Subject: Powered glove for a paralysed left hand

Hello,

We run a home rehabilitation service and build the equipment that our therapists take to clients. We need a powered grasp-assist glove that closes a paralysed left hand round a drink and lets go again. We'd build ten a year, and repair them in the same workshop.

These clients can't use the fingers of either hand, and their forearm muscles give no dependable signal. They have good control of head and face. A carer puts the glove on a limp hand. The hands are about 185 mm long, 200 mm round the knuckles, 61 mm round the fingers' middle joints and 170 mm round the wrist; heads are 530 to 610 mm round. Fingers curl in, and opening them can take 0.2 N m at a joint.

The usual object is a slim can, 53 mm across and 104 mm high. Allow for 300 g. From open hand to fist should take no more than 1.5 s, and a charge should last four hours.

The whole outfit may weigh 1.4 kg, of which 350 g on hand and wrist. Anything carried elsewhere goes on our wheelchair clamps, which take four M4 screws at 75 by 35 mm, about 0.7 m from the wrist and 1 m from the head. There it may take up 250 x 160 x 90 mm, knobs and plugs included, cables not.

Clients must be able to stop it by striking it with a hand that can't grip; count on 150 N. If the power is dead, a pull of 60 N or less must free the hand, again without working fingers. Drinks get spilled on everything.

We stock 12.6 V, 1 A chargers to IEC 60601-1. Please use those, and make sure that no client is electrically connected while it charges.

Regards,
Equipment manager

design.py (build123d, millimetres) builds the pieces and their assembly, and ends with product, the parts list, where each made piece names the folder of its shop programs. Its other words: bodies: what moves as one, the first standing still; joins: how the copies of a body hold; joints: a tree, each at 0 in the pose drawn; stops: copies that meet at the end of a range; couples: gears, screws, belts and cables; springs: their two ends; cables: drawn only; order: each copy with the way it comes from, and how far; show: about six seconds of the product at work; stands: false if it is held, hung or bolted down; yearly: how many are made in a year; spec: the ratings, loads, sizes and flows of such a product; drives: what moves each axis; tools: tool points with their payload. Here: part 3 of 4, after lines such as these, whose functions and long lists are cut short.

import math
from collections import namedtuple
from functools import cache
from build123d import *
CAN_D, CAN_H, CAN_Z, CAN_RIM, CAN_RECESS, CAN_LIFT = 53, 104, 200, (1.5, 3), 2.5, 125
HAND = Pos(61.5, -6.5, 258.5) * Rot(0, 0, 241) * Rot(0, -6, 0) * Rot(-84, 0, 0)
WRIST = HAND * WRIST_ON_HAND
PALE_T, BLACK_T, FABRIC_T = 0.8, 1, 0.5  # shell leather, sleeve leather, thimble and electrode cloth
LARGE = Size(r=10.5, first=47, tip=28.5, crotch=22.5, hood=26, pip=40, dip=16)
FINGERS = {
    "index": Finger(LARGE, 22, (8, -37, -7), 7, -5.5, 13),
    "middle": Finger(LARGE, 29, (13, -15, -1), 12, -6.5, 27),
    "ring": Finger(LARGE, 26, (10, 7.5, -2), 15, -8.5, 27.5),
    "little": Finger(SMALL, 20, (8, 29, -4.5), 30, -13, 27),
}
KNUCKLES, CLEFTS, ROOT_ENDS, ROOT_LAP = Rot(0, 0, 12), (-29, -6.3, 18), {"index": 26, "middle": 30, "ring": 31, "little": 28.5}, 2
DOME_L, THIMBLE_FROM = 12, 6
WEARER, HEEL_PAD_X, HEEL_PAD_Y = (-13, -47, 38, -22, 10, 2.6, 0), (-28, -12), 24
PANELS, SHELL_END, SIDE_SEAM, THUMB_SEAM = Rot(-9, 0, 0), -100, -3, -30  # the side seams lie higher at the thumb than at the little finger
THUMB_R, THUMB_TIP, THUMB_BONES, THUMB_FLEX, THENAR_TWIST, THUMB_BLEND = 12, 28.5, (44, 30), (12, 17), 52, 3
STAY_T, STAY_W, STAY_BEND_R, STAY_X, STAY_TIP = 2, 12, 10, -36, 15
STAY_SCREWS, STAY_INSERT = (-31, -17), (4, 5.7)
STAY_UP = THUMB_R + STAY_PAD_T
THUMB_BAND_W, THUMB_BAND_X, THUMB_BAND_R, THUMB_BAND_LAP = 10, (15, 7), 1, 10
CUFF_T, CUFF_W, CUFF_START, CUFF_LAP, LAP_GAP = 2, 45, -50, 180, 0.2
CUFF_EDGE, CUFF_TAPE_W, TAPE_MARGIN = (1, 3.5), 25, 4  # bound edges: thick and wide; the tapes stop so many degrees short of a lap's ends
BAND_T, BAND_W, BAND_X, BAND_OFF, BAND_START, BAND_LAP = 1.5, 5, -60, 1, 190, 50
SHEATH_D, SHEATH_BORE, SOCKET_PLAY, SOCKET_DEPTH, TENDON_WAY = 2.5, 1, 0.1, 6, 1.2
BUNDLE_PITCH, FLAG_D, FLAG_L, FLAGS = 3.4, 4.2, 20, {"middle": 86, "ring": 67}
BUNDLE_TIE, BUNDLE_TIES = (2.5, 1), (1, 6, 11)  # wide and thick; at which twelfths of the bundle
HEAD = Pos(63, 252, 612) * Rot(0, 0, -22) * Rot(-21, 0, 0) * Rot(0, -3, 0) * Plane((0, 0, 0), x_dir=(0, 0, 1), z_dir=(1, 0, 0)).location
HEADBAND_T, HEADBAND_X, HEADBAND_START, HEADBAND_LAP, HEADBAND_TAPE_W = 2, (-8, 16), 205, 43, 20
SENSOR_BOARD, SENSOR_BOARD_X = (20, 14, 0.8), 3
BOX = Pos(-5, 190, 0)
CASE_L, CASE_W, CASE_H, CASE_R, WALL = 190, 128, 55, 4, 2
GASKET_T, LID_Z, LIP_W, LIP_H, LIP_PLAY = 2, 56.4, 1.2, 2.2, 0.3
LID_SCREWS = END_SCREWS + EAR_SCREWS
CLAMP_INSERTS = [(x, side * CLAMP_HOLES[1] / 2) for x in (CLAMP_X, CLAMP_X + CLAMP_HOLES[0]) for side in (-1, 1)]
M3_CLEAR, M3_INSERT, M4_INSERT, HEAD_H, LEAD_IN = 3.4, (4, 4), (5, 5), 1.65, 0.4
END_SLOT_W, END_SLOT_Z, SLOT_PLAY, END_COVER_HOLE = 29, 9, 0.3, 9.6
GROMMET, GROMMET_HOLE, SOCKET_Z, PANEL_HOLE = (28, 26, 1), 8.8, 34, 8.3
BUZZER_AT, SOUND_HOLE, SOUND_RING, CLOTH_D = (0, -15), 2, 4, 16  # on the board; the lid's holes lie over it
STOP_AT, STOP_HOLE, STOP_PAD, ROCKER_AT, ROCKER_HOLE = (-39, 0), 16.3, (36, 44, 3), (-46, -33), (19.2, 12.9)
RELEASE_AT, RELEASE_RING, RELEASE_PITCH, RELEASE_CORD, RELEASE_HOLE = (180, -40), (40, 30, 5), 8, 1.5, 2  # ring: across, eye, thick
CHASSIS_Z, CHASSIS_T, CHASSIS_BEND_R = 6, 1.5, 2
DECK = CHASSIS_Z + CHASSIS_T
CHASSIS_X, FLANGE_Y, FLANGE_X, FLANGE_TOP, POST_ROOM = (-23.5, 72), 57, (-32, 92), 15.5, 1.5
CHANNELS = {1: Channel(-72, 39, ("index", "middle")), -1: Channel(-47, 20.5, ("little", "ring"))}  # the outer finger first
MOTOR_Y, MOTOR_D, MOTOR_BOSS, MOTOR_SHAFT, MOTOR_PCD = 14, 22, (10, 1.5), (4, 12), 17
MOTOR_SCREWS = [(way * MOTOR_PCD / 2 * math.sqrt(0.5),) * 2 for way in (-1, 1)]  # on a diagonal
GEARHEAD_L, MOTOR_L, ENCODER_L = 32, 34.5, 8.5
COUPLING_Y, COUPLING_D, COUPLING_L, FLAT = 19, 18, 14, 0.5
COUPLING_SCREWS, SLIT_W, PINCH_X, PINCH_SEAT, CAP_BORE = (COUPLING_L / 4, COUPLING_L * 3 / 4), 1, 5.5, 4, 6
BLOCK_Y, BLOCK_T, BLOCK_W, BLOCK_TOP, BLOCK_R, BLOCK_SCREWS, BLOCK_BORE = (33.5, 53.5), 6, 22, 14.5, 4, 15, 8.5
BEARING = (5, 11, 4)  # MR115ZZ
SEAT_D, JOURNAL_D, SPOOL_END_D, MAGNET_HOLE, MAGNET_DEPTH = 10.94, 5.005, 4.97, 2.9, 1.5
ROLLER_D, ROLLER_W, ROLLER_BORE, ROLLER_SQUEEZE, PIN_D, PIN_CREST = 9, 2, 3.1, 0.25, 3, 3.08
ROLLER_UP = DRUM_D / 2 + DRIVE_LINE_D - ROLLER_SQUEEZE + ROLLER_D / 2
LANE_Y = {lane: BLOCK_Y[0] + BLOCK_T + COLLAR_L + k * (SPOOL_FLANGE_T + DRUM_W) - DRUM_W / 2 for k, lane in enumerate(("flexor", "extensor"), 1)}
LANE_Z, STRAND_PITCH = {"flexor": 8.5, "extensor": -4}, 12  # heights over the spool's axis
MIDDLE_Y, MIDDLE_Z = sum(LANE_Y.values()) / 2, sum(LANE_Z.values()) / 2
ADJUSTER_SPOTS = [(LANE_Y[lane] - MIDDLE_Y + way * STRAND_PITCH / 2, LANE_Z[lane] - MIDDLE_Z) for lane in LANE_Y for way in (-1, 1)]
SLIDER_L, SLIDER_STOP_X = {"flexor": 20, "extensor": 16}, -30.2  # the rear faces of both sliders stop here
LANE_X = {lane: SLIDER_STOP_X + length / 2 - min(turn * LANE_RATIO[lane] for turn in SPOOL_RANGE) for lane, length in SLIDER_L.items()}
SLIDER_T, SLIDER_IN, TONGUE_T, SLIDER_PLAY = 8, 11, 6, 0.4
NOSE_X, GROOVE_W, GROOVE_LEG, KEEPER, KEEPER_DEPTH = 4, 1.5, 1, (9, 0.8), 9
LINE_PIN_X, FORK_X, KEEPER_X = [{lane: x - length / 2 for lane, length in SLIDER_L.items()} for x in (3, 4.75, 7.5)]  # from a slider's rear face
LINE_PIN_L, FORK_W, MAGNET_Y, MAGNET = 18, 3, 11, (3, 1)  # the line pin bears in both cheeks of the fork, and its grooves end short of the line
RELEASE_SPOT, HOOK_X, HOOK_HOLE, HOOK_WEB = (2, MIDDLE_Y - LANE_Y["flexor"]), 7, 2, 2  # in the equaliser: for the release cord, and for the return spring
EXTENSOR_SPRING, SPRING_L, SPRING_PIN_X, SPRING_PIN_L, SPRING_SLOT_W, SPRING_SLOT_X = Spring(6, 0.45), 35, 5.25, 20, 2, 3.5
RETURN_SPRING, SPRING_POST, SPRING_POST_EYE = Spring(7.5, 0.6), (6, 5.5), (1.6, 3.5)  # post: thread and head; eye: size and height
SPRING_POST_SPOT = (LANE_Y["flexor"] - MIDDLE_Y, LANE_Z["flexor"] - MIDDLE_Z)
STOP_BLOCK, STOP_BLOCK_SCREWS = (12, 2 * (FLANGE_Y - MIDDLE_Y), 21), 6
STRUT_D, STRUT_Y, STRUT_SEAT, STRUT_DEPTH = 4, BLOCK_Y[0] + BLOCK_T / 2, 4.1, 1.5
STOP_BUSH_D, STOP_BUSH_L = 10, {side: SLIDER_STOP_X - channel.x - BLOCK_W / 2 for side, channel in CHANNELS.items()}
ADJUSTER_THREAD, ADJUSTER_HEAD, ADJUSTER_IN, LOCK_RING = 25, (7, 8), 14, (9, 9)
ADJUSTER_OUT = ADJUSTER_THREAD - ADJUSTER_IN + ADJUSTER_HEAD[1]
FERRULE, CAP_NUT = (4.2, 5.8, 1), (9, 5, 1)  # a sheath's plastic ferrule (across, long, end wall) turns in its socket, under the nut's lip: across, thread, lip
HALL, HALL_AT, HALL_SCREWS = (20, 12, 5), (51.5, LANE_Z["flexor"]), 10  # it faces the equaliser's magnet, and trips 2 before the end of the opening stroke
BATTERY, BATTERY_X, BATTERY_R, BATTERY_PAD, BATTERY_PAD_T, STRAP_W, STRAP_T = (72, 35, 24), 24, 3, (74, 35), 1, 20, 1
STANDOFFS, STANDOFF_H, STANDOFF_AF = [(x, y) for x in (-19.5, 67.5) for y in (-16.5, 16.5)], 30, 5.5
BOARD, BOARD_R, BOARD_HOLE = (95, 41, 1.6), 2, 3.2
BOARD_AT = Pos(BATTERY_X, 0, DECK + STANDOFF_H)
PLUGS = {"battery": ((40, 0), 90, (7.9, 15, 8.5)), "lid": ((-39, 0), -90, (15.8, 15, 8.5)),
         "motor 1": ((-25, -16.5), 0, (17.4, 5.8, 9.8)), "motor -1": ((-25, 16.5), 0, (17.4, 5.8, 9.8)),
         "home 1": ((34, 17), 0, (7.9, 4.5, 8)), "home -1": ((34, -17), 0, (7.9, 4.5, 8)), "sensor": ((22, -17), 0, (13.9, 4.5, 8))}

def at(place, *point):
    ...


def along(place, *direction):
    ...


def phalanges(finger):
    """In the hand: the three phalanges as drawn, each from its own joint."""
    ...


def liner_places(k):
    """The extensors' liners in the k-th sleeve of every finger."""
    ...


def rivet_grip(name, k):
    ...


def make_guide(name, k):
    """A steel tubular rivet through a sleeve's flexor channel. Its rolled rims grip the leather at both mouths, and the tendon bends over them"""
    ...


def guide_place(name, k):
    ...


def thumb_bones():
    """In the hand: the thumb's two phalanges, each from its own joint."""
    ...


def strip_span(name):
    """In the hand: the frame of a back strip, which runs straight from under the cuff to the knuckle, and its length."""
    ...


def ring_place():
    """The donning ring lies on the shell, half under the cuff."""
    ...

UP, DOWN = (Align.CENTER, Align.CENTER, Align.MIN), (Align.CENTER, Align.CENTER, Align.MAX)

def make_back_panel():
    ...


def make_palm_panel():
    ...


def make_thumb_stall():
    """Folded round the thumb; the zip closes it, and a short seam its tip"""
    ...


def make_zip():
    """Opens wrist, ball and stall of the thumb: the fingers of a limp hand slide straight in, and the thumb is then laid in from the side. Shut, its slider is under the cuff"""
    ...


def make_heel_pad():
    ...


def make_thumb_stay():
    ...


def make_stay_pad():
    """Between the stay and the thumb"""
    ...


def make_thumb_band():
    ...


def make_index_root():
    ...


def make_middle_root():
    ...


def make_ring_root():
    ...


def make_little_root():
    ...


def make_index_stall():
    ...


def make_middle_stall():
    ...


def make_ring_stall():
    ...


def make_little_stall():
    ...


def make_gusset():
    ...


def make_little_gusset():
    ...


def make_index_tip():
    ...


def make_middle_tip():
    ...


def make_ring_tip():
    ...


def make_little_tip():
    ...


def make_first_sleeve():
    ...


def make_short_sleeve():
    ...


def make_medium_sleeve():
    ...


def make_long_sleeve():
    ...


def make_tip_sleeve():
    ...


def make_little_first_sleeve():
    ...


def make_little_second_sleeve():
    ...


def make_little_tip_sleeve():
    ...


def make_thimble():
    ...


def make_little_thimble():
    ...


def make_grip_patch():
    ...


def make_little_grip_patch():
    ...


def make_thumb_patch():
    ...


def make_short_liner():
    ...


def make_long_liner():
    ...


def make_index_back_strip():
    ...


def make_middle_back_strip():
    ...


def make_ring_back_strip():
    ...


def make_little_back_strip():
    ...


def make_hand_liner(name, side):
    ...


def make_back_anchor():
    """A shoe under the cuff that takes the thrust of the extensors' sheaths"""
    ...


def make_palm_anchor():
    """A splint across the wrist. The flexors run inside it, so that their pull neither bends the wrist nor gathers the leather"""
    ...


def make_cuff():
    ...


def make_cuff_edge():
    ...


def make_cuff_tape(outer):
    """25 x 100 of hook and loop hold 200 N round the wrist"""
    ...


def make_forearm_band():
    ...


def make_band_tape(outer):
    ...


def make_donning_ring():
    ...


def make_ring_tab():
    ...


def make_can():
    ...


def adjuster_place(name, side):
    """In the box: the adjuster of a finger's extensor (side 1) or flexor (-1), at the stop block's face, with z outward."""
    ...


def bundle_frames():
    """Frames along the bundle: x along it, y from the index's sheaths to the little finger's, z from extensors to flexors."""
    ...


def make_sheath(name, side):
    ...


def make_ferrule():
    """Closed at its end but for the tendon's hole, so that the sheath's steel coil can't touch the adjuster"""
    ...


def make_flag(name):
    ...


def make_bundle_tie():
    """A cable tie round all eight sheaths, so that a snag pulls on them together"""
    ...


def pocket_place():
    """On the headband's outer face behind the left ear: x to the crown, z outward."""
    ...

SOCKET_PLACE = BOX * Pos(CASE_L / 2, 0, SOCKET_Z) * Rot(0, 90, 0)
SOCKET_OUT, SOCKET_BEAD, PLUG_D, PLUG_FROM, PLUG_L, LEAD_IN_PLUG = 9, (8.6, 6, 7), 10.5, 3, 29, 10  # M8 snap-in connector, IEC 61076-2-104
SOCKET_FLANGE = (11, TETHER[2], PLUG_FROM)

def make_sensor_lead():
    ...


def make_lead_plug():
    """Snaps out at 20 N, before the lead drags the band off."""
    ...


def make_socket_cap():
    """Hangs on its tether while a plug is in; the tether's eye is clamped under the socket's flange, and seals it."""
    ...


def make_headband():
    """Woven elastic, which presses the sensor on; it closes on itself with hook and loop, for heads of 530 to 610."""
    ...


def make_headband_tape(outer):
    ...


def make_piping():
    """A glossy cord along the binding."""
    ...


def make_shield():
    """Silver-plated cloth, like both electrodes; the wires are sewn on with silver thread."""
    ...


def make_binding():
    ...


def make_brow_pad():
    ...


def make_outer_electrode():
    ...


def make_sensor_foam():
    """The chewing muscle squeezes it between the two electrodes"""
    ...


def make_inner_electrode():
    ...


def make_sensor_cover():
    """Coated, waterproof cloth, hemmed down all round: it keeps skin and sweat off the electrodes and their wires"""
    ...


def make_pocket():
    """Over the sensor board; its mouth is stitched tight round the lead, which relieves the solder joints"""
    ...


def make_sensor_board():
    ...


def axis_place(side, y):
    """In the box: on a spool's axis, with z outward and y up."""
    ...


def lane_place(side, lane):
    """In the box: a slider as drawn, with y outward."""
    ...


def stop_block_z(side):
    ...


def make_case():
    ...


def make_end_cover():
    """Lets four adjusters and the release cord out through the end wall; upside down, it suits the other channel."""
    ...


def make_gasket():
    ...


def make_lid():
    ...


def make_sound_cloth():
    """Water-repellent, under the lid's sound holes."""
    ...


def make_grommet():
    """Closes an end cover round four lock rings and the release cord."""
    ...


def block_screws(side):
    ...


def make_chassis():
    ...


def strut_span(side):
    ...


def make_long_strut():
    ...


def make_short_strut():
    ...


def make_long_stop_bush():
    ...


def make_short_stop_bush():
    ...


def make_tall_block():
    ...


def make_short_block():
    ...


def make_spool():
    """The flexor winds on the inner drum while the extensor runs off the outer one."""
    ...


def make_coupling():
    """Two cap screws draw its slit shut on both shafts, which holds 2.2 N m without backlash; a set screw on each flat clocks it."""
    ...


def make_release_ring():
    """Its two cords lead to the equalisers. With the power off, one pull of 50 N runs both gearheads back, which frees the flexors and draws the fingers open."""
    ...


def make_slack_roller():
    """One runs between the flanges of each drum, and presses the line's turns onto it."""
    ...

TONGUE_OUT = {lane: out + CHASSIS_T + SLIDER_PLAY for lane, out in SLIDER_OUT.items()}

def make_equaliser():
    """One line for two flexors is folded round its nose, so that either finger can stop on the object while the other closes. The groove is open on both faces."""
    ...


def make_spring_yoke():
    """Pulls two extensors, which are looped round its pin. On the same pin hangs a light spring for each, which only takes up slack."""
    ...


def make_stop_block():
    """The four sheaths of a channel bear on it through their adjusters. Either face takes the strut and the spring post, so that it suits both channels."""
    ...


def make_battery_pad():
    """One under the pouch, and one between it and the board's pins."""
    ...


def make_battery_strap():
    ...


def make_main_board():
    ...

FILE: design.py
# ---------------------------------------------------------------- bought parts

def turned(*steps, bore=0):
    """A stack of (diameter, from, to) along z."""
    with BuildPart() as part:
        for d, begin, end in steps:
            with Locations((0, 0, begin)):
                Cylinder(d / 2, end - begin, align=UP)
        if bore:
            Cylinder(bore / 2, 2 * max(abs(z) for _, *ends in steps for z in ends), mode=Mode.SUBTRACT)
    return part.part


def make_button_screw(length):
    """ISO 7380 M3"""
    with BuildPart() as screw:
        with BuildSketch(Plane.XZ):
            with BuildLine():
                Polyline((1.15, HEAD_H), (0, HEAD_H), (0, -length), (1.15, -length), (1.5, 0.35 - length), (1.5, 0), (2.85, 0), (2.85, 0.25))
                RadiusArc((2.85, 0.25), (1.15, HEAD_H), -3.3)
            make_face()
        revolve(axis=Axis.Z)
        with BuildSketch(Plane.XY.offset(HEAD_H)):
            RegularPolygon(1, 6, major_radius=False)
        extrude(amount=-1.1, mode=Mode.SUBTRACT)
    return screw.part


def make_cap_screw(length):
    """ISO 4762 M3"""
    with BuildPart() as screw:
        add(turned((3, -length, 0), (5.5, 0, 3)))
        chamfer(screw.edges().sort_by(Axis.Z)[::len(screw.edges()) - 1], 0.3)
        with BuildSketch(Plane.XY.offset(3)):
            RegularPolygon(1.25, 6, major_radius=False)
        extrude(amount=-1.6, mode=Mode.SUBTRACT)
    return screw.part


def make_hexagon_screw(length):
    """ISO 4017 M3"""
    with BuildPart() as screw:
        with BuildSketch():
            RegularPolygon(2.75, 6, major_radius=False)
        extrude(amount=2)
        Cylinder(1.5, length, align=DOWN)
        chamfer(screw.edges().sort_by(Axis.Z)[0], 0.35)
    return screw.part


def make_grooved_pin(length):
    """ISO 8745: the crests of its three grooves, over half the length, are drawn as a ring"""
    with BuildPart() as pin:
        add(turned((PIN_D, 0, length / 2), (PIN_CREST, length / 2, length)))
        chamfer(pin.edges().sort_by(Axis.Z)[0], 0.3)
    return pin.part


def make_set_screw(length):
    """ISO 4026 M3"""
    with BuildPart() as screw:
        Cylinder(1.5, length, align=DOWN)
        chamfer(screw.edges().sort_by(Axis.Z)[0], 0.35)
        with BuildSketch():
            RegularPolygon(0.75, 6, major_radius=False)
        extrude(amount=-1.5, mode=Mode.SUBTRACT)
    return screw.part


def make_nut(d, flats, high):
    with BuildPart() as nut:
        with BuildSketch():
            RegularPolygon(flats / 2, 6, major_radius=False)
            Circle(d / 2, mode=Mode.SUBTRACT)
        extrude(amount=high)
    return nut.part


def make_standoff():
    with BuildPart() as post:
        with BuildSketch():
            RegularPolygon(STANDOFF_AF / 2, 6, major_radius=False)
        extrude(amount=STANDOFF_H)
        Cylinder(1.5, 6, align=DOWN)
        with Locations((0, 0, STANDOFF_H)):
            Hole(1.5, 8)
    return post.part


def make_gearmotor():
    """Three-stage planetary gearhead, ironless motor and encoder cap, behind the face at z = 0."""
    rear = GEARHEAD_L + MOTOR_L
    with BuildPart() as motor:
        add(turned((MOTOR_D, -GEARHEAD_L, 0), (MOTOR_D - 0.2, -rear, -GEARHEAD_L), (MOTOR_D - 2, -rear - ENCODER_L, -rear), (MOTOR_BOSS[0], 0, MOTOR_BOSS[1])))
        with Locations((0, 0, MOTOR_BOSS[1])):
            Hole(MOTOR_SHAFT[0] / 2 + 0.02, 8)
        with Locations(*MOTOR_SCREWS):
            Cylinder(1.5, 5, align=DOWN, mode=Mode.SUBTRACT)
    return motor.part


def make_motor_shaft():
    with BuildPart() as shaft:
        add(turned((MOTOR_SHAFT[0] - 0.02, -5.4, MOTOR_SHAFT[1])))
        with Locations((0, MOTOR_SHAFT[0] / 2 - FLAT, MOTOR_BOSS[1] + 1)):
            Box(MOTOR_SHAFT[0], 1, MOTOR_SHAFT[1], align=(Align.CENTER, Align.MIN, Align.MIN), mode=Mode.SUBTRACT)
    return shaft.part


def make_adjuster():
    neck = ADJUSTER_THREAD - ADJUSTER_IN
    with BuildPart() as adjuster:
        add(turned((5, -ADJUSTER_IN, neck), (ADJUSTER_HEAD[0], neck, ADJUSTER_OUT), bore=TENDON_WAY))
        chamfer(adjuster.edges().group_by(Axis.Z)[-1].sort_by(SortBy.RADIUS)[-1], LEAD_IN)
        with Locations((0, 0, ADJUSTER_OUT)):
            Cylinder((FERRULE[0] + SOCKET_PLAY) / 2, SOCKET_DEPTH, align=DOWN, mode=Mode.SUBTRACT)
    return adjuster.part


def make_cap_nut():
    """Shuts a sheath's ferrule into its adjuster, so that a pull on the sheath ends in the stop block, not in the finger."""
    across, deep, lip = CAP_NUT
    with BuildPart() as nut:
        add(turned((across, -deep, lip), bore=SHEATH_D + 2 * SOCKET_PLAY))
        chamfer(nut.edges().group_by(Axis.Z)[-1].sort_by(SortBy.RADIUS)[-1], LEAD_IN)
        Cylinder(ADJUSTER_HEAD[0] / 2, deep, align=DOWN, mode=Mode.SUBTRACT)
    return nut.part


def extension_spring(size, length):
    """Along z; length: inside its loops."""
    loop = size.d / 2 - size.wire
    with BuildPart() as spring:
        add(turned((size.d, 2 * loop - size.wire, length - 2 * loop + size.wire), bore=2 * loop))
        with Locations((0, 0, 2 * loop + size.wire / 2), (0, 0, length - 2 * loop - size.wire / 2)):
            Box(2 * size.wire, loop + size.wire / 3, 1.5 * size.wire, align=(Align.CENTER, Align.MIN, Align.CENTER))  # where the wire crosses over to its loop
        with Locations(Plane.XZ):
            with Locations((0, loop), (0, length - loop)):
                Torus(loop + size.wire / 2, size.wire / 2)
    return spring.part


def make_extensor_spring():
    """22 long when free, it pulls 1.8 N as drawn. At 42, with 2.5 N and 390 MPa, the tendon's tail inside it is taut, and carries all the rest."""
    return extension_spring(EXTENSOR_SPRING, SPRING_L)


def return_span():
    """In the box: x of the return spring's two ends, whose loops bear on the edges of the equaliser's web and of the post's eye."""
    loop = RETURN_SPRING.d / 2 - RETURN_SPRING.wire
    web, post = [loop - math.sqrt(loop**2 - (thick / 2) ** 2) for thick in (HOOK_WEB, PIN_D)]
    return LANE_X["flexor"] + HOOK_X + HOOK_HOLE / 2 - web, FLANGE_X[1] - STOP_BLOCK[0] - SPRING_POST_EYE[1] - SPRING_POST_EYE[0] / 2 + post


def make_return_spring():
    """Keeps the flexors' drive line taut whatever the fingers do. 36 long when free, it pulls 1.3 N at the open hand and 6.3 N at the fist, with 510 MPa."""
    begin, end = return_span()
    return extension_spring(RETURN_SPRING, end - begin)


def make_spring_post():
    with BuildPart() as post:
        add(turned((PIN_D, -SPRING_POST[0], SPRING_POST[1])))
        with Locations(Plane.YZ * Pos(0, SPRING_POST_EYE[1])):
            Hole(SPRING_POST_EYE[0] / 2)
    return post.part


def make_hall_switch():
    with BuildPart() as switch:
        Box(*HALL, align=UP)
        with GridLocations(HALL_SCREWS, 0, 2, 1):
            Hole(1.5)  # M3
    return switch.part


def make_battery():
    with BuildPart() as battery:
        Box(*BATTERY, align=UP)
        fillet(battery.edges().filter_by(Axis.X), BATTERY_R)
    return battery.part


def make_stop_button():
    """16 mm panel type with a 40 mm mushroom, drawn released and as one piece"""
    with BuildPart() as button:
        add(turned((12, -16, -11), (16, -11, 0), (22, 0, 3), (14, 3, 11), (40, 11, 20)))
        fillet(button.edges().sort_by(Axis.Z)[-1], 6)
    return button.part


def make_rocker_switch():
    with BuildPart() as switch:
        Box(19, 12.7, 11, align=DOWN)
        Box(7.8, 4.8, 17.1, align=DOWN)
        Box(21, 15, 2, align=UP)
        with BuildSketch(Plane.XZ):
            Polygon((-8.3, 2), (8.3, 2), (8.3, 5.1), (-8.3, 3.1), align=None)
        extrude(amount=5, both=True)
    return switch.part


def make_plug(name):
    """A header on the board with its keyed plug in it, as one block"""
    with BuildPart() as plug:
        Box(*PLUGS[name][2], align=UP)
    return plug.part


# ---------------------------------------------------------------- places

BONES = {name: [HAND * bone for bone in phalanges(finger)] for name, finger in FINGERS.items()}
THUMB = [HAND * bone for bone in thumb_bones()]
LARGE_FINGERS = [name for name, finger in FINGERS.items() if finger.size is LARGE]
SIDES, LANES = list(CHANNELS), list(LANE_X)
TENDONS = [(name, side) for side in (-1, 1) for name in FINGERS]  # flexors, then extensors


def gusset_place(name):
    return BONES[name][1] * Rot(0, -FINGERS[name].size.pip / 2, 0)


def tip_place(name):
    return BONES[name][1] * Pos(FINGERS[name].second, 0, 0) * Rot(0, -FINGERS[name].size.pip / 2, 0)


def dome_place(name):
    return BONES[name][2] * Pos(FINGERS[name].size.tip - DOME_L, 0, 0)


def block_places(side):
    return [BOX * axis_place(side, BLOCK_Y[0]), BOX * axis_place(side, BLOCK_Y[1] + BLOCK_T) * Rot(0, 180, 0)]


def stop_block_place(side):
    return BOX * Pos(FLANGE_X[1] - STOP_BLOCK[0] / 2, side * MIDDLE_Y, stop_block_z(side)) * Rot(0, 0, 90 - 90 * side)


def return_place(side, x):
    """On the axis of a return spring, with z toward the sheaths."""
    return BOX * Pos(x, side * LANE_Y["flexor"], CHANNELS[side].z + LANE_Z["flexor"]) * Rot(0, 90, 0)


def hall_place(side):
    return BOX * Pos(HALL_AT[0], side * FLANGE_Y, CHANNELS[side].z + HALL_AT[1]) * Rot(0, 0, 90 - 90 * side) * Rot(90, 0, 0)


def strut_place(side):
    return BOX * Pos(strut_span(side)[0], side * STRUT_Y, stop_block_z(side))


def stop_bush_place(side):
    return BOX * Pos(SLIDER_STOP_X - STOP_BUSH_L[side], side * STRUT_Y, stop_block_z(side)) * Rot(0, 90, 0)


def spring_place(name):
    return BOX * Pos(LANE_X["extensor"] + SPRING_PIN_X - PIN_D / 2 - FLANGE_X[1], 0, 0) * adjuster_place(name, 1)


def pin_place(side, lane, x, length):
    return BOX * lane_place(side, lane) * Pos(x, length - SLIDER_IN, 0) * Rot(90, 0, 0)


def stay_screw_places(up):
    return [THUMB[0] * Pos(x, 0, up) * Rot(180, 0, 0) for x in STAY_SCREWS]


def plug_place(name):
    return BOX * BOARD_AT * Pos(*PLUGS[name][0], BOARD[2]) * Rot(0, 0, PLUGS[name][1])


def set_screw_place(side, y, shaft_d, length):
    return BOX * axis_place(side, y) * Pos(0, shaft_d / 2 - FLAT + length, 0) * Rot(-90, 0, 0)


if __name__ == "__main__":
    first_sleeve, tip_sleeve, thumb_band, large_gusset, large_thimble, large_patch = (
        make_first_sleeve(), make_tip_sleeve(), make_thumb_band(), make_gusset(), make_thimble(), make_grip_patch())
    short_liner, long_liner, first_guide, cuff_edge = make_short_liner(), make_long_liner(), make_guide("middle", 0), make_cuff_edge()
    tall_block, short_block, spool, coupling, roller = make_tall_block(), make_short_block(), make_spool(), make_coupling(), make_slack_roller()
    equaliser, yoke, stop_block, adjuster, spring = make_equaliser(), make_spring_yoke(), make_stop_block(), make_adjuster(), make_extensor_spring()
    return_spring, spring_post, cap_nut, ferrule = make_return_spring(), make_spring_post(), make_cap_nut(), make_ferrule()
    end_cover, pinch_screw, spring_pin, bundle_tie = make_end_cover(), make_cap_screw(10), make_grooved_pin(SPRING_PIN_L), make_bundle_tie()
    motor, shaft, hall, standoff = make_gearmotor(), make_motor_shaft(), make_hall_switch(), make_standoff()
    screw_6, screw_8, set_screw = make_button_screw(6), make_button_screw(8), make_set_screw(6)
    outer_ring, inner_ring = turned((BEARING[1], 0, BEARING[2]), bore=6.96), turned((6.9, 0, BEARING[2]), bore=BEARING[0])
    pin, line_pin, magnet = make_grooved_pin(BLOCK_Y[1] + BLOCK_T - BLOCK_Y[0]), make_grooved_pin(LINE_PIN_L), turned((MAGNET[0], 0, MAGNET[1]))
    motor_screw, battery_pad, grommet = make_hexagon_screw(6), make_battery_pad(), make_grommet()
    keeper, lock_ring, stay_insert = turned((KEEPER[0], 0, KEEPER[1]), bore=3.2), turned((LOCK_RING[0], 0, LOCK_RING[1]), bore=5), turned((STAY_INSERT[0], -STAY_INSERT[1], 0), bore=3)

    insert_m3, insert_m4 = turned((M3_INSERT[0], -M3_INSERT[1], 0), bore=3), turned((M4_INSERT[0], -M4_INSERT[1], 0), bore=4)
    motor_plug, home_plug = make_plug("motor 1"), make_plug("home 1")
    keeper_places = [BOX * lane_place(side, lane) * Pos(KEEPER_X[lane], TONGUE_OUT[lane], 0) * Rot(-90, 0, 0) for side in SIDES for lane in LANES]
    assembly = Compound(children=[
        HAND * PANELS * make_back_panel(),  # Back panel-1
        HAND * PANELS * make_palm_panel(),  # Palm panel-1
        HAND * PANELS * make_zip(),  # Zip-1
        HAND * Plane.YZ.offset(HEEL_PAD_X[0]).location * make_heel_pad(),  # Heel pad-1
        HAND * PANELS * make_thumb_stall(),  # Thumb stall-1
        THUMB[0] * Rot(0, 0, -90) * make_thumb_stay(),  # Thumb stay-1
        THUMB[0] * Rot(0, 0, -90) * make_stay_pad(),  # Stay pad-1
        *[place * stay_insert for place in stay_screw_places(STAY_UP + STAY_T)],  # Stay insert
        *[place * screw_8 for place in stay_screw_places(STAY_UP)],  # Stay screw
        *[bone * Pos(x, 0, 0) * thumb_band for bone, x in zip(THUMB, THUMB_BAND_X)],  # Thumb band
        THUMB[1] * Pos(THUMB_TIP - DOME_L, 0, 0) * make_thumb_patch(),  # Thumb patch-1
        HAND * KNUCKLES * make_index_root(),  # Index root-1
        HAND * KNUCKLES * make_middle_root(),  # Middle root-1
        HAND * KNUCKLES * make_ring_root(),  # Ring root-1
        HAND * KNUCKLES * make_little_root(),  # Little root-1
        BONES["index"][0] * make_index_stall(),  # Index stall-1
        BONES["middle"][0] * make_middle_stall(),  # Middle stall-1
        BONES["ring"][0] * make_ring_stall(),  # Ring stall-1
        BONES["little"][0] * make_little_stall(),  # Little stall-1
        *[gusset_place(name) * large_gusset for name in LARGE_FINGERS],  # Gusset
        gusset_place("little") * make_little_gusset(),  # Little gusset-1
        tip_place("index") * make_index_tip(),  # Index tip-1
        tip_place("middle") * make_middle_tip(),  # Middle tip-1
        tip_place("ring") * make_ring_tip(),  # Ring tip-1
        tip_place("little") * make_little_tip(),  # Little tip-1
        *[BONES[name][0] * first_sleeve for name in LARGE_FINGERS],  # First sleeve
        BONES["little"][0] * make_little_first_sleeve(),  # Little first sleeve-1
        BONES["index"][1] * make_short_sleeve(),  # Short sleeve-1
        BONES["middle"][1] * make_long_sleeve(),  # Long sleeve-1
        BONES["ring"][1] * make_medium_sleeve(),  # Medium sleeve-1
        BONES["little"][1] * make_little_second_sleeve(),  # Little second sleeve-1
        *[BONES[name][2] * tip_sleeve for name in LARGE_FINGERS],  # Tip sleeve
        BONES["little"][2] * make_little_tip_sleeve(),  # Little tip sleeve-1
        *[dome_place(name) * large_thimble for name in LARGE_FINGERS],  # Thimble
        dome_place("little") * make_little_thimble(),  # Little thimble-1
        *[dome_place(name) * large_patch for name in LARGE_FINGERS],  # Grip patch
        dome_place("little") * make_little_grip_patch(),  # Little grip patch-1
        *[place * long_liner for place in liner_places(0)],  # Long liner
        *[place * short_liner for place in liner_places(1)],  # Short liner
        *[guide_place(name, 0) * first_guide for name in LARGE_FINGERS],  # First guide
        guide_place("little", 0) * make_guide("little", 0),  # Little first guide-1
        guide_place("index", 1) * make_guide("index", 1),  # Index second guide-1
        guide_place("middle", 1) * make_guide("middle", 1),  # Middle second guide-1
        guide_place("ring", 1) * make_guide("ring", 1),  # Ring second guide-1
        guide_place("little", 1) * make_guide("little", 1),  # Little second guide-1
        HAND * strip_span("index")[0] * make_index_back_strip(),  # Index back strip-1
        HAND * strip_span("middle")[0] * make_middle_back_strip(),  # Middle back strip-1
        HAND * strip_span("ring")[0] * make_ring_back_strip(),  # Ring back strip-1
        HAND * strip_span("little")[0] * make_little_back_strip(),  # Little back strip-1
        HAND * make_hand_liner("index", 1),  # Index back liner-1
        HAND * make_hand_liner("middle", 1),  # Middle back liner-1
        HAND * make_hand_liner("ring", 1),  # Ring back liner-1
        HAND * make_hand_liner("little", 1),  # Little back liner-1
        HAND * make_hand_liner("index", -1),  # Index palm liner-1
        HAND * make_hand_liner("middle", -1),  # Middle palm liner-1
        HAND * make_hand_liner("ring", -1),  # Ring palm liner-1
        HAND * make_hand_liner("little", -1),  # Little palm liner-1
        WRIST * make_back_anchor(),  # Back anchor-1
        HAND * make_palm_anchor(),  # Palm anchor-1
        ring_place() * make_donning_ring(),  # Donning ring-1
        ring_place() * Rot(0, 0, -90) * make_ring_tab(),  # Ring tab-1
        WRIST * make_cuff(),  # Cuff-1
        *[WRIST * Pos(x, 0, 0) * cuff_edge for x in (0, CUFF_EDGE[1] - CUFF_W)],  # Cuff edge
        WRIST * make_cuff_tape(False),  # Cuff loop tape-1
        WRIST * make_cuff_tape(True),  # Cuff hook tape-1
        WRIST * make_forearm_band(),  # Forearm band-1
        WRIST * make_band_tape(False),  # Forearm band loop tape-1
        WRIST * make_band_tape(True),  # Forearm band hook tape-1
        Location() * make_sheath("index", -1),  # Index flexor sheath-1
        Location() * make_sheath("middle", -1),  # Middle flexor sheath-1
        Location() * make_sheath("ring", -1),  # Ring flexor sheath-1
        Location() * make_sheath("little", -1),  # Little flexor sheath-1
        Location() * make_sheath("index", 1),  # Index extensor sheath-1
        Location() * make_sheath("middle", 1),  # Middle extensor sheath-1
        Location() * make_sheath("ring", 1),  # Ring extensor sheath-1
        Location() * make_sheath("little", 1),  # Little extensor sheath-1
        Location() * make_flag("middle"),  # Middle flag-1
        Location() * make_flag("ring"),  # Ring flag-1
        *[bundle_frames()[k] * bundle_tie for k in BUNDLE_TIES],  # Bundle tie
        Pos(0, 0, CAN_Z) * make_can(),  # Can-1
        HEAD * make_headband(),  # Headband-1
        HEAD * make_headband_tape(False),  # Headband loop tape-1
        HEAD * make_headband_tape(True),  # Headband hook tape-1
        HEAD * make_shield(),  # Shield-1
        HEAD * make_binding(),  # Binding-1
        HEAD * make_piping(),  # Piping-1
        HEAD * make_brow_pad(),  # Brow pad-1
        HEAD * make_outer_electrode(),  # Outer electrode-1
        HEAD * make_sensor_foam(),  # Sensor foam-1
        HEAD * make_inner_electrode(),  # Inner electrode-1
        HEAD * make_sensor_cover(),  # Sensor cover-1
        pocket_place() * Pos(SENSOR_BOARD_X, 0, 0) * make_sensor_board(),  # Sensor board-1
        pocket_place() * make_pocket(),  # Pocket-1
        Location() * make_sensor_lead(),  # Sensor lead-1
        SOCKET_PLACE * make_lead_plug(),  # Lead plug-1
        BOX * make_case(),  # Case-1
        *[BOX * Pos(x, y, z) * insert_m3 for places, z in ((STANDOFFS, CHASSIS_Z), (LID_SCREWS, LID_Z)) for x, y in places],  # Insert M3
        *[BOX * Pos(x, y, 0) * Rot(180, 0, 0) * insert_m4 for x, y in CLAMP_INSERTS],  # Clamp insert
        SOCKET_PLACE * turned((6.5, -12, -7), (8, -7, SOCKET_OUT), SOCKET_FLANGE, SOCKET_BEAD),  # Sensor socket-1
        SOCKET_PLACE * make_socket_cap(),  # Socket cap-1
        SOCKET_PLACE * Pos(0, 0, -WALL) * Rot(180, 0, 0) * make_nut(8, 11, 2),  # Panel nut-1
        BOX * make_chassis(),  # Chassis-1
        *[BOX * axis_place(side, MOTOR_Y) * motor for side in SIDES],  # Gearmotor
        *[BOX * axis_place(side, MOTOR_Y) * shaft for side in SIDES],  # Motor shaft
        *[BOX * axis_place(side, MOTOR_Y + CHASSIS_T) * Pos(x, y, 0) * motor_screw for side in SIDES for x, y in MOTOR_SCREWS],  # Motor screw
        *[BOX * axis_place(side, COUPLING_Y) * coupling for side in SIDES],  # Coupling
        *[set_screw_place(side, COUPLING_Y + z, d, 6) * set_screw for side in SIDES for z, d in zip(COUPLING_SCREWS, (MOTOR_SHAFT[0], BEARING[0]))],  # Coupling screw
        *[BOX * axis_place(side, COUPLING_Y + z) * Pos(PINCH_X, PINCH_SEAT, 0) * Rot(-90, 0, 0) * pinch_screw for side in SIDES for z in COUPLING_SCREWS],  # Pinch screw
        *[place * tall_block for place in block_places(1)],  # Tall block
        *[place * short_block for place in block_places(-1)],  # Short block
        *[place * Pos(0, 0, BLOCK_T - BEARING[2]) * outer_ring for side in SIDES for place in block_places(side)],  # Outer ring
        *[place * Pos(0, 0, BLOCK_T - BEARING[2]) * inner_ring for side in SIDES for place in block_places(side)],  # Inner ring
        *[BOX * axis_place(side, 0) * spool for side in SIDES],  # Spool
        *[BOX * axis_place(side, BLOCK_Y[0]) * Pos(0, ROLLER_UP, 0) * pin for side in SIDES],  # Roller pin
        *[BOX * axis_place(side, y - ROLLER_W / 2) * Pos(0, ROLLER_UP, 0) * roller for side in SIDES for y in LANE_Y.values()],  # Slack roller
        *[BOX * Pos(x, y, CHASSIS_Z) * Rot(180, 0, 0) * screw_8 for side in SIDES for x, y in block_screws(side)],  # Block screw
        *[BOX * lane_place(side, "flexor") * equaliser for side in SIDES],  # Equaliser
        *[BOX * lane_place(side, "extensor") * yoke for side in SIDES],  # Spring yoke
        *[pin_place(side, lane, LINE_PIN_X[lane], LINE_PIN_L) * line_pin for side in SIDES for lane in LANES],  # Line pin
        *[pin_place(side, "extensor", SPRING_PIN_X, SPRING_PIN_L) * spring_pin for side in SIDES],  # Spring pin
        *[place * keeper for place in keeper_places],  # Keeper washer
        *[place * Pos(0, 0, KEEPER[1]) * screw_8 for place in keeper_places],  # Keeper screw
        *[BOX * lane_place(side, "flexor") * Pos(SLIDER_L["flexor"] / 2 - MAGNET_DEPTH, MAGNET_Y, 0) * Rot(0, 90, 0) * magnet for side in SIDES],  # Magnet
        *[spring_place(name) * spring for name in FINGERS],  # Extensor spring
        *[return_place(side, return_span()[0]) * return_spring for side in SIDES],  # Return spring
        *[return_place(side, FLANGE_X[1] - STOP_BLOCK[0]) * Rot(180, 0, 0) * spring_post for side in SIDES],  # Spring post
        strut_place(1) * make_long_strut(),  # Long strut-1
        strut_place(-1) * make_short_strut(),  # Short strut-1
        stop_bush_place(1) * make_long_stop_bush(),  # Long stop bush-1
        stop_bush_place(-1) * make_short_stop_bush(),  # Short stop bush-1
        *[stop_block_place(side) * stop_block for side in SIDES],  # Stop block
        *[stop_block_place(side) * Pos(dx * STOP_BLOCK_SCREWS / 2, STOP_BLOCK[1] / 2 + CHASSIS_T, 0) * Rot(-90, 0, 0) * screw_8 for side in SIDES for dx in (-1, 1)],  # Stop block screw
        *[hall_place(side) * hall for side in SIDES],  # Home switch
        *[hall_place(side) * Pos(dx * HALL_SCREWS / 2, 0, -CHASSIS_T) * Rot(180, 0, 0) * screw_6 for side in SIDES for dx in (-1, 1)],  # Switch screw
        *[BOX * adjuster_place(*tendon) * adjuster for tendon in TENDONS],  # Adjuster
        *[BOX * adjuster_place(*tendon) * lock_ring for tendon in TENDONS],  # Lock ring
        *[BOX * adjuster_place(*tendon) * Pos(0, 0, ADJUSTER_OUT - SOCKET_DEPTH) * ferrule for tendon in TENDONS],  # Ferrule
        *[BOX * adjuster_place(*tendon) * Pos(0, 0, ADJUSTER_OUT) * cap_nut for tendon in TENDONS],  # Cap nut
        *[BOX * Pos((CASE_L - WALL) / 2, side * MIDDLE_Y, (CASE_H + END_SLOT_Z) / 2) * Rot(0, 90 - 90 * side, 0) * end_cover for side in SIDES],  # End cover
        *[BOX * Pos((CASE_L + (1 - side) * GROMMET[2]) / 2, side * MIDDLE_Y, stop_block_z(side)) * Rot(0, 0, 90 - 90 * side) * Plane.YZ.location * grommet for side in SIDES],  # Grommet
        BOX * Pos(*RELEASE_AT, 0) * make_release_ring(),  # Release ring-1
        *[BOX * Pos(BATTERY_X, 0, z) * battery_pad for z in (DECK, DECK + BATTERY_PAD_T + BATTERY[2])],  # Battery pad
        BOX * Pos(BATTERY_X, 0, DECK + BATTERY_PAD_T) * make_battery(),  # Battery-1
        BOX * Pos(BATTERY_X, 0, 0) * make_battery_strap(),  # Battery strap-1
        *[BOX * Pos(x, y, DECK) * standoff for x, y in STANDOFFS],  # Standoff
        BOX * BOARD_AT * make_main_board(),  # Main board-1
        *[BOX * Pos(x, y, DECK + STANDOFF_H + BOARD[2]) * screw_8 for x, y in STANDOFFS],  # Board screw
        plug_place("battery") * make_plug("battery"),  # Battery plug-1
        plug_place("lid") * make_plug("lid"),  # Lid plug-1
        *[plug_place(f"motor {side}") * motor_plug for side in SIDES],  # Motor plug
        *[plug_place(f"home {side}") * home_plug for side in SIDES],  # Home plug
        plug_place("sensor") * make_plug("sensor"),  # Sensor plug-1
        BOX * Pos(0, 0, CASE_H) * make_gasket(),  # Gasket-1
        BOX * Pos(0, 0, LID_Z) * make_lid(),  # Lid-1
        BOX * Pos(BATTERY_X + BUZZER_AT[0], BUZZER_AT[1], LID_Z - FABRIC_T) * make_sound_cloth(),  # Sound cloth-1
        *[BOX * Pos(x, y, LID_Z + WALL) * screw_6 for x, y in LID_SCREWS],  # Lid screw
        BOX * Pos(*STOP_AT, LID_Z + WALL) * make_stop_button(),  # Stop button-1
        BOX * Pos(*STOP_AT, LID_Z - STOP_PAD[2]) * Rot(180, 0, 90) * make_nut(16, 19, 3),  # Stop button nut-1
        BOX * Pos(*ROCKER_AT, LID_Z + WALL) * make_rocker_switch(),  # Power switch-1
    ])


# ---------------------------------------------------------------- product

def copies(piece, *numbers):
    return [f"{piece}-{n}" for n in numbers]


def finger_copies(name):
    """What a finger is sewn from."""
    k, own = list(FINGERS).index(name) + 1, name.capitalize()
    shared = {part: f"Little {part}-1" if name == "little" else f"{part.capitalize()}-{k}" for part in ("gusset", "first sleeve", "first guide", "tip sleeve", "thimble", "grip patch")}
    second = {"index": "Short sleeve-1", "middle": "Long sleeve-1", "ring": "Medium sleeve-1", "little": "Little second sleeve-1"}[name]
    return {**shared, "root": f"{own} root-1", "stall": f"{own} stall-1", "tip": f"{own} tip-1", "second sleeve": second, "second guide": f"{own} second guide-1",
            "first liners": copies("Long liner", 2 * k - 1, 2 * k), "second liners": copies("Short liner", 2 * k - 1, 2 * k)}


def sheath_copy(name, side):
    return f"{name.capitalize()} {'extensor' if side > 0 else 'flexor'} sheath-1"


def tape_copies(strap):
    return [f"{strap} {kind} tape-1" for kind in TAPES]


def strip_copy(name):
    return f"{name.capitalize()} back strip-1"


def liner_copy(name, side):
    return f"{name.capitalize()} {'back' if side > 0 else 'palm'} liner-1"


def made(names, material, finish):
    return {name: {"folder": name.lower().replace(" ", "_"), "material": material, "finish": finish} for name in names}


def thread(d, pitch, begin, end, male=False):
    return {"male": male, "d": d, "pitch": pitch, "from": begin, "to": end}


def put(names, way=None, travel=40, **more):
    return {"put": [names] if isinstance(names, str) else names, **({"from": list(way), "travel": travel} if way else {}), **more}


def point(body, place, spot, way):
    return [body, list(at(place, *spot)), list(along(place, *way))]


ABOVE, BELOW, FRONT, BACK = (0, 0, 1), (0, 0, -1), (1, 0, 0), (-1, 0, 0)
CHANNEL_NAMES = {1: "index and middle", -1: "ring and little"}
STRUTS, STOP_BUSHES = [{1: f"Long {piece}-1", -1: f"Short {piece}-1"} for piece in ("strut", "stop bush")]
JOINT_NAMES, LINK_NAMES = ("knuckle", "middle joint", "end joint"), ("first", "second", "tip")
OWN, BUNDLE_COPIES, TAPES = [name.capitalize() for name in FINGERS], copies("Bundle tie", 1, 2, 3), ("loop", "hook")
PALE, BLACK, BRAID = "#b9b6af leather", "#19191b leather", "#bfe0ea plastic"
WHIPPING = {name: BRAID if name in ("middle", "ring") else "#e6c3d0 plastic" for name in FINGERS}

pieces = {
    **made(["Back panel", "Palm panel", "Thumb stall", "Gusset", "Little gusset", "Ring tab", *[f"{own} {part}" for own in OWN for part in ("root", "stall", "tip")]], "leather", PALE),
    **made(["First sleeve", "Short sleeve", "Medium sleeve", "Long sleeve", "Tip sleeve", "Little first sleeve", "Little second sleeve", "Little tip sleeve",
            *[f"{own} back strip" for own in OWN]], "leather", BLACK),
    **made(["Grip patch", "Little grip patch", "Thumb patch"], "leather", "#8d8c88 leather"),
    **made(["Thimble", "Little thimble", "Stay pad", "Sound cloth"], "fabric", "#e8e6df fabric"),
    **made(["Long liner", "Short liner"], "PTFE", "white plastic"),
    **made(["Thumb stay"], "stainless spring steel 301", "steel"),
    **made(["Chassis"], "aluminium 5052-H32", "aluminium"),
    **made(["Back anchor", "Palm anchor", "Ferrule"], "PA12", "black plastic"),
    **made(["Donning ring"], "PA12", "#1f3a8f plastic"),
    **made(["Cuff", "Forearm band", "Headband", "Binding", "Pocket", "Sensor cover"], "fabric", "#111113 fabric"),
    **made(["Cuff edge"], "fabric", "#232326 fabric"),
    **made(["Shield", "Outer electrode", "Inner electrode"], "fabric", "#d2cec6 fabric"),
    **made(["Brow pad", "Sensor foam", "Gasket", "Battery pad", "Heel pad"], "foam", "#1d1d1f foam"),
    **made(["Case", "Lid", "End cover"], "ABS", "#3b3d42 plastic"),
    **made(["Release ring"], "PA12", "#c81e1e plastic"),
    **made(["Slack roller", "Grommet"], "rubber", "black rubber"),
    **made(["Tall block", "Short block", "Equaliser", "Spring yoke"], "acetal (POM)", "white plastic"),
    **made(["Spool", "Coupling"], "aluminium 7075-T6", "aluminium"),
    **made(["Stop block", "Long strut", "Short strut", "Long stop bush", "Short stop bush"], "aluminium 6061-T6", "aluminium"),
    **made(["Main board", "Sensor board"], "FR4", "green"),
    **{sheath_copy(*tendon)[:-2]: {"bought": "Bowden sheath 2.5 x 1, wound steel with PTFE liner and nylon jacket, 0.8 m", "material": "PA6", "finish": "#e9e6dc plastic", "grams": 8, "flexible": True} for tendon in TENDONS},
    **{f"{name.capitalize()} flag": {"bought": "heat-shrink marker sleeve 4 x 20", "material": "PVC", "finish": "#d2c234 plastic", "grams": 0.2, "flexible": True} for name in FLAGS},
    **{liner_copy(*tendon)[:-2]: {"bought": "PTFE tube 2.5 x 1, cut to length", "material": "PTFE", "finish": "white plastic", "grams": 0.8, "flexible": True} for tendon in TENDONS},
    "Zip": {"bought": "nylon zip size 3, 160 mm, closed end, with locking slider", "material": "PA6", "finish": "#b9b6af fabric", "grams": 2.2, "flexible": True},
    **{f"{strap} {kind} tape": {"bought": f"sew-on {kind} tape {wide} mm, cut to length", "material": "fabric", "finish": "#111113 fabric", "grams": grams, "flexible": True}
       for strap, wide, grams in (("Cuff", CUFF_TAPE_W, 0.8), ("Forearm band", BAND_W, 0.1), ("Headband", HEADBAND_TAPE_W, 0.4)) for kind in TAPES},
    **{name: {"bought": f"back-to-back hook-and-loop strap {wide} mm, cut to length", "material": "fabric", "finish": "#111113 fabric", "grams": grams, "flexible": True}
       for name, wide, grams in (("Thumb band", THUMB_BAND_W, 0.5), ("Battery strap", STRAP_W, 1.4))},
    "Piping": {"bought": "piping cord 1.5 mm, cut to length", "material": "PVC", "finish": "#2b2d33 plastic", "grams": 0.7, "flexible": True},
    **{finger_copies(name)[f"{link} guide"][:-2]: {"bought": f"tubular rivet DIN 7340 B 2 x 0.3 x {math.ceil(rivet_grip(name, k) + 1.5)}, stainless", "material": "stainless steel 304", "finish": "steel",
                                                   "grams": round(0.013 * rivet_grip(name, k) + 0.04, 2), "set": True} for name in FINGERS for k, link in enumerate(LINK_NAMES[:2])},
    "Sensor lead": {"bought": "4-core sensor cable 4 x 0.08 mm2, 1.1 m", "material": "PVC", "finish": "black rubber", "grams": 13, "flexible": True},
    "Lead plug": {"bought": "cable plug M8 snap-in, 6 pins, keyed, with strain relief", "material": "TPU", "finish": "black plastic", "grams": 4},
    "Can": {"bought": "drink can 53 x 104, 190 g", "material": "steel", "finish": "#3d302e paint", "inside": "#8f8f92 paint", "grams": 220, "prop": True},
    **{name: {"bought": "DC planetary gear motor 22 x 75, 12 V 14 W 100:1, 1.2 N m continuous, 1.5 N m brief, with Hall encoder", "material": "steel", "finish": "steel", "grams": grams, **more} for name, grams, more in (
        ("Gearmotor", 138, {"threads": [thread(3, 0.5, [x, y, 0], [x, y, -5]) for x, y in MOTOR_SCREWS]}), ("Motor shaft", 1.6, {}))},
    **{name: {"bought": "ball bearing MR115ZZ 5 x 11 x 4", "material": "steel", "finish": "steel", "grams": grams} for name, grams in (("Outer ring", 1), ("Inner ring", 0.5))},
    **{name: {"bought": "ISO7380 M3x6"} for name in ("Lid screw", "Switch screw")},
    **{name: {"bought": "ISO7380 M3x8"} for name in ("Block screw", "Stop block screw", "Stay screw", "Keeper screw", "Board screw")},
    # Motor, coupling, pinch, stop block and stay screws and the spring posts go in with medium thread-lock
    "Motor screw": {"bought": "ISO4017 M3x6"},
    "Coupling screw": {"bought": "ISO4026 M3x6"},
    "Pinch screw": {"bought": "ISO4762 M3x10"},
    "Roller pin": {"bought": "grooved pin ISO 8745 3 x 26", "material": "steel", "finish": "steel", "grams": 1.4},
    "Line pin": {"bought": "grooved pin ISO 8745 3 x 18", "material": "steel", "finish": "steel", "grams": 1},
    "Spring pin": {"bought": "grooved pin ISO 8745 3 x 20", "material": "steel", "finish": "steel", "grams": 1.1},
    "Insert M3": {"bought": "INSERT M3x4"},
    "Stay insert": {"bought": "INSERT M3x5.7"},
    "Clamp insert": {"bought": "INSERT M4x5"},
    "Magnet": {"bought": "MAGNET 3x1"},
    "Keeper washer": {"bought": "large washer ISO 7093 M3", "material": "steel", "finish": "zinc steel", "grams": 0.3},
    "Extensor spring": {"bought": "extension spring 0.45 x 6 x 22, 0.1 N/mm", "material": "spring steel", "finish": "steel", "grams": 0.6},
    "Return spring": {"bought": "extension spring 0.6 x 7.5 x 36, 0.1 N/mm", "material": "spring steel", "finish": "steel", "grams": 2},
    "Spring post": {"bought": "spring anchor post M3 with cross hole", "material": "steel", "finish": "steel", "grams": 0.5, "threads": [thread(3, 0.5, [0, 0, 0], [0, 0, -SPRING_POST[0]], True)]},
    "Adjuster": {"bought": "barrel adjuster M5 x 25, head threaded M7 x 0.75", "material": "aluminium", "finish": "aluminium", "grams": 1.5,
                 "threads": [thread(5, 0.8, [0, 0, ADJUSTER_THREAD - ADJUSTER_IN], [0, 0, -ADJUSTER_IN], True), thread(7, 0.75, [0, 0, ADJUSTER_OUT - CAP_NUT[1] - 1], [0, 0, ADJUSTER_OUT], True)]},
    "Cap nut": {"bought": "knurled cap nut M7 x 0.75 for a barrel adjuster", "material": "aluminium", "finish": "aluminium", "grams": 0.5, "threads": [thread(7, 0.75, [0, 0, -CAP_NUT[1]], [0, 0, 0])]},
    "Bundle tie": {"bought": "cable tie 2.5 x 100", "material": "PA6", "finish": "white plastic", "grams": 0.2, "flexible": True},
    "Socket cap": {"bought": "sealing cap M8 with tether", "material": "TPU", "finish": "black rubber", "grams": 0.6},
    "Lock ring": {"bought": "knurled lock nut M5 x 9", "material": "aluminium", "finish": "aluminium", "grams": 1.1, "threads": [thread(5, 0.8, [0, 0, LOCK_RING[1]], [0, 0, 0])]},
    "Standoff": {"bought": "nylon hexagon spacer M3 x 30, male and female", "material": "PA6", "finish": "white plastic", "grams": 0.8,
                 "threads": [thread(3, 0.5, [0, 0, 0], [0, 0, -6], True), thread(3, 0.5, [0, 0, STANDOFF_H], [0, 0, STANDOFF_H - 8])]},
    "Home switch": {"bought": "Hall switch 3.3 V, with two M3 inserts", "material": "PA6", "finish": "black plastic", "grams": 2,
                    "threads": [thread(3, 0.5, [dx * HALL_SCREWS / 2, 0, 0], [dx * HALL_SCREWS / 2, 0, HALL[2]]) for dx in (-1, 1)]},
    "Battery": {"bought": "lithium-polymer battery 11.1 V 1.5 Ah with protection board, balancer and thermistor", "material": "PVC", "finish": "#2f62b5 plastic", "grams": 125},
    "Stop button": {"bought": "emergency stop switch 16 mm, latching, 2 NC, 24 V 6 A", "material": "PA6", "finish": "#c81e1e plastic", "grams": 22, "threads": [thread(16, 1, [0, 0, 0], [0, 0, -11], True)]},
    "Stop button nut": {"bought": "panel nut M16 x 1", "material": "PA6", "finish": "black plastic", "grams": 1, "threads": [thread(16, 1, [0, 0, 0], [0, 0, 3])]},
    "Power switch": {"bought": "SWITCH rocker"},
    "Sensor socket": {"bought": "panel connector M8 snap-in, 6 pins, keyed, 1.5 A", "material": "brass", "finish": "nickel", "grams": 5, "threads": [thread(8, 1, [0, 0, 0], [0, 0, -7], True)]},
    "Panel nut": {"bought": "panel nut M8 x 1", "material": "brass", "finish": "nickel", "grams": 1, "threads": [thread(8, 1, [0, 0, 0], [0, 0, 2])]},
    **{name: {"bought": f"JST {kind} header with plug", "material": "PA6", "finish": "white plastic", "grams": 1} for name, kind in (
        ("Battery plug", "VH 2-pin 10 A"), ("Lid plug", "VH 4-pin 10 A"), ("Motor plug", "XH 6-pin 3 A"), ("Home plug", "PH 3-pin"), ("Sensor plug", "PH 6-pin"))},
}
pieces["Stop block"]["threads"] = [thread(d, pitch, [STOP_BLOCK[0] / 2, *spot], [-STOP_BLOCK[0] / 2, *spot])
                                   for d, pitch, spots in ((5, 0.8, ADJUSTER_SPOTS), (3, 0.5, [SPRING_POST_SPOT])) for spot in spots]

bodies, joins, joints, couples, stops, springs, drives, cables = {"frame": ["Back panel-1"], "can": ["Can-1"]}, [], [], [], [], [], [], []

# The hand, the headband and the box
joins += [[a, b, "sew"] for a, others in {
    "Back panel-1": ["Palm panel-1", "Zip-1", "Back anchor-1", "Ring tab-1", *[strip_copy(name) for name in FINGERS]],
    "Palm panel-1": ["Zip-1", "Thumb stall-1", "Palm anchor-1", *[liner_copy(name, -1) for name in FINGERS]],
    **{strip_copy(name): [liner_copy(name, 1)] for name in FINGERS},
    "Thumb stall-1": ["Zip-1", "Stay pad-1", "Thumb band-1", "Thumb band-2", "Thumb patch-1"],
    "Cuff-1": ["Back anchor-1", *copies("Cuff edge", 1, 2), *tape_copies("Cuff")],  # its free end, like the forearm band's, closes across the zip
    "Ring tab-1": ["Donning ring-1"],
    "Forearm band-1": [*[sheath_copy(*tendon) for tendon in TENDONS], *tape_copies("Forearm band")],
    "Headband-1": ["Shield-1", "Binding-1", "Brow pad-1", "Outer electrode-1", "Sensor cover-1", "Pocket-1", *tape_copies("Headband")],
    "Binding-1": ["Piping-1"],
    "Pocket-1": ["Sensor lead-1"],
    "Sensor foam-1": ["Outer electrode-1", "Inner electrode-1"]}.items() for b in others]
joins += [["Thumb stay-1", "Stay pad-1", "glue"], ["Heel pad-1", "Palm panel-1", "glue"], ["Sensor board-1", "Headband-1", "glue"], ["Sensor lead-1", "Sensor board-1", "solder"], ["Gasket-1", "Lid-1", "glue"],
          ["Battery pad-1", "Chassis-1", "glue"], ["Battery pad-2", "Battery-1", "glue"], ["Sound cloth-1", "Lid-1", "glue"], ["Power switch-1", "Lid-1", "snap"],
          ["Sensor lead-1", "Lead plug-1", "crimp"], ["Lead plug-1", "Sensor socket-1", "snap"], *[[f"Grommet-{k}", f"End cover-{k}", "glue"] for k in (1, 2)]]
joins += [["Battery strap-1", other, "tie"] for other in ("Battery-1", "Chassis-1")]  # drawn tight, and closed by hook and loop
joins += [[f"{name.capitalize()} flag-1", sheath_copy(name, 1), "crimp"] for name in FLAGS]  # shrunk on by heat
joins += [[sheath_copy(name, side), "Back anchor-1" if side > 0 else "Palm anchor-1", "glue"] for name, side in TENDONS]
joins += [[f"Ferrule-{n}", sheath_copy(*tendon), "glue"] for n, tendon in enumerate(TENDONS, 1)]
joins += [[tie, sheath_copy(*tendon), "tie"] for tie in BUNDLE_COPIES for tendon in TENDONS]
joins += [[insert, "Case-1", "press"] for insert in copies("Insert M3", *range(1, 11)) + copies("Clamp insert", 1, 2, 3, 4)]  # knurled, and melted in
joins += [[insert, "Palm anchor-1", "press"] for insert in copies("Stay insert", 1, 2)]
BOARD_PLUGS = ["Battery plug-1", "Lid plug-1", "Sensor plug-1", *copies("Motor plug", 1, 2), *copies("Home plug", 1, 2)]
joins += [[plug, "Main board-1", "solder"] for plug in BOARD_PLUGS]

joints.append({"name": "can", "type": "slide", "on": "frame", "moves": "can", "at": [0, 0, CAN_Z], "axis": [0, 0, -1], "range": [0, CAN_LIFT], "comes_out": True, "holds_by": ["Thumb patch-1", "Can-1"]})
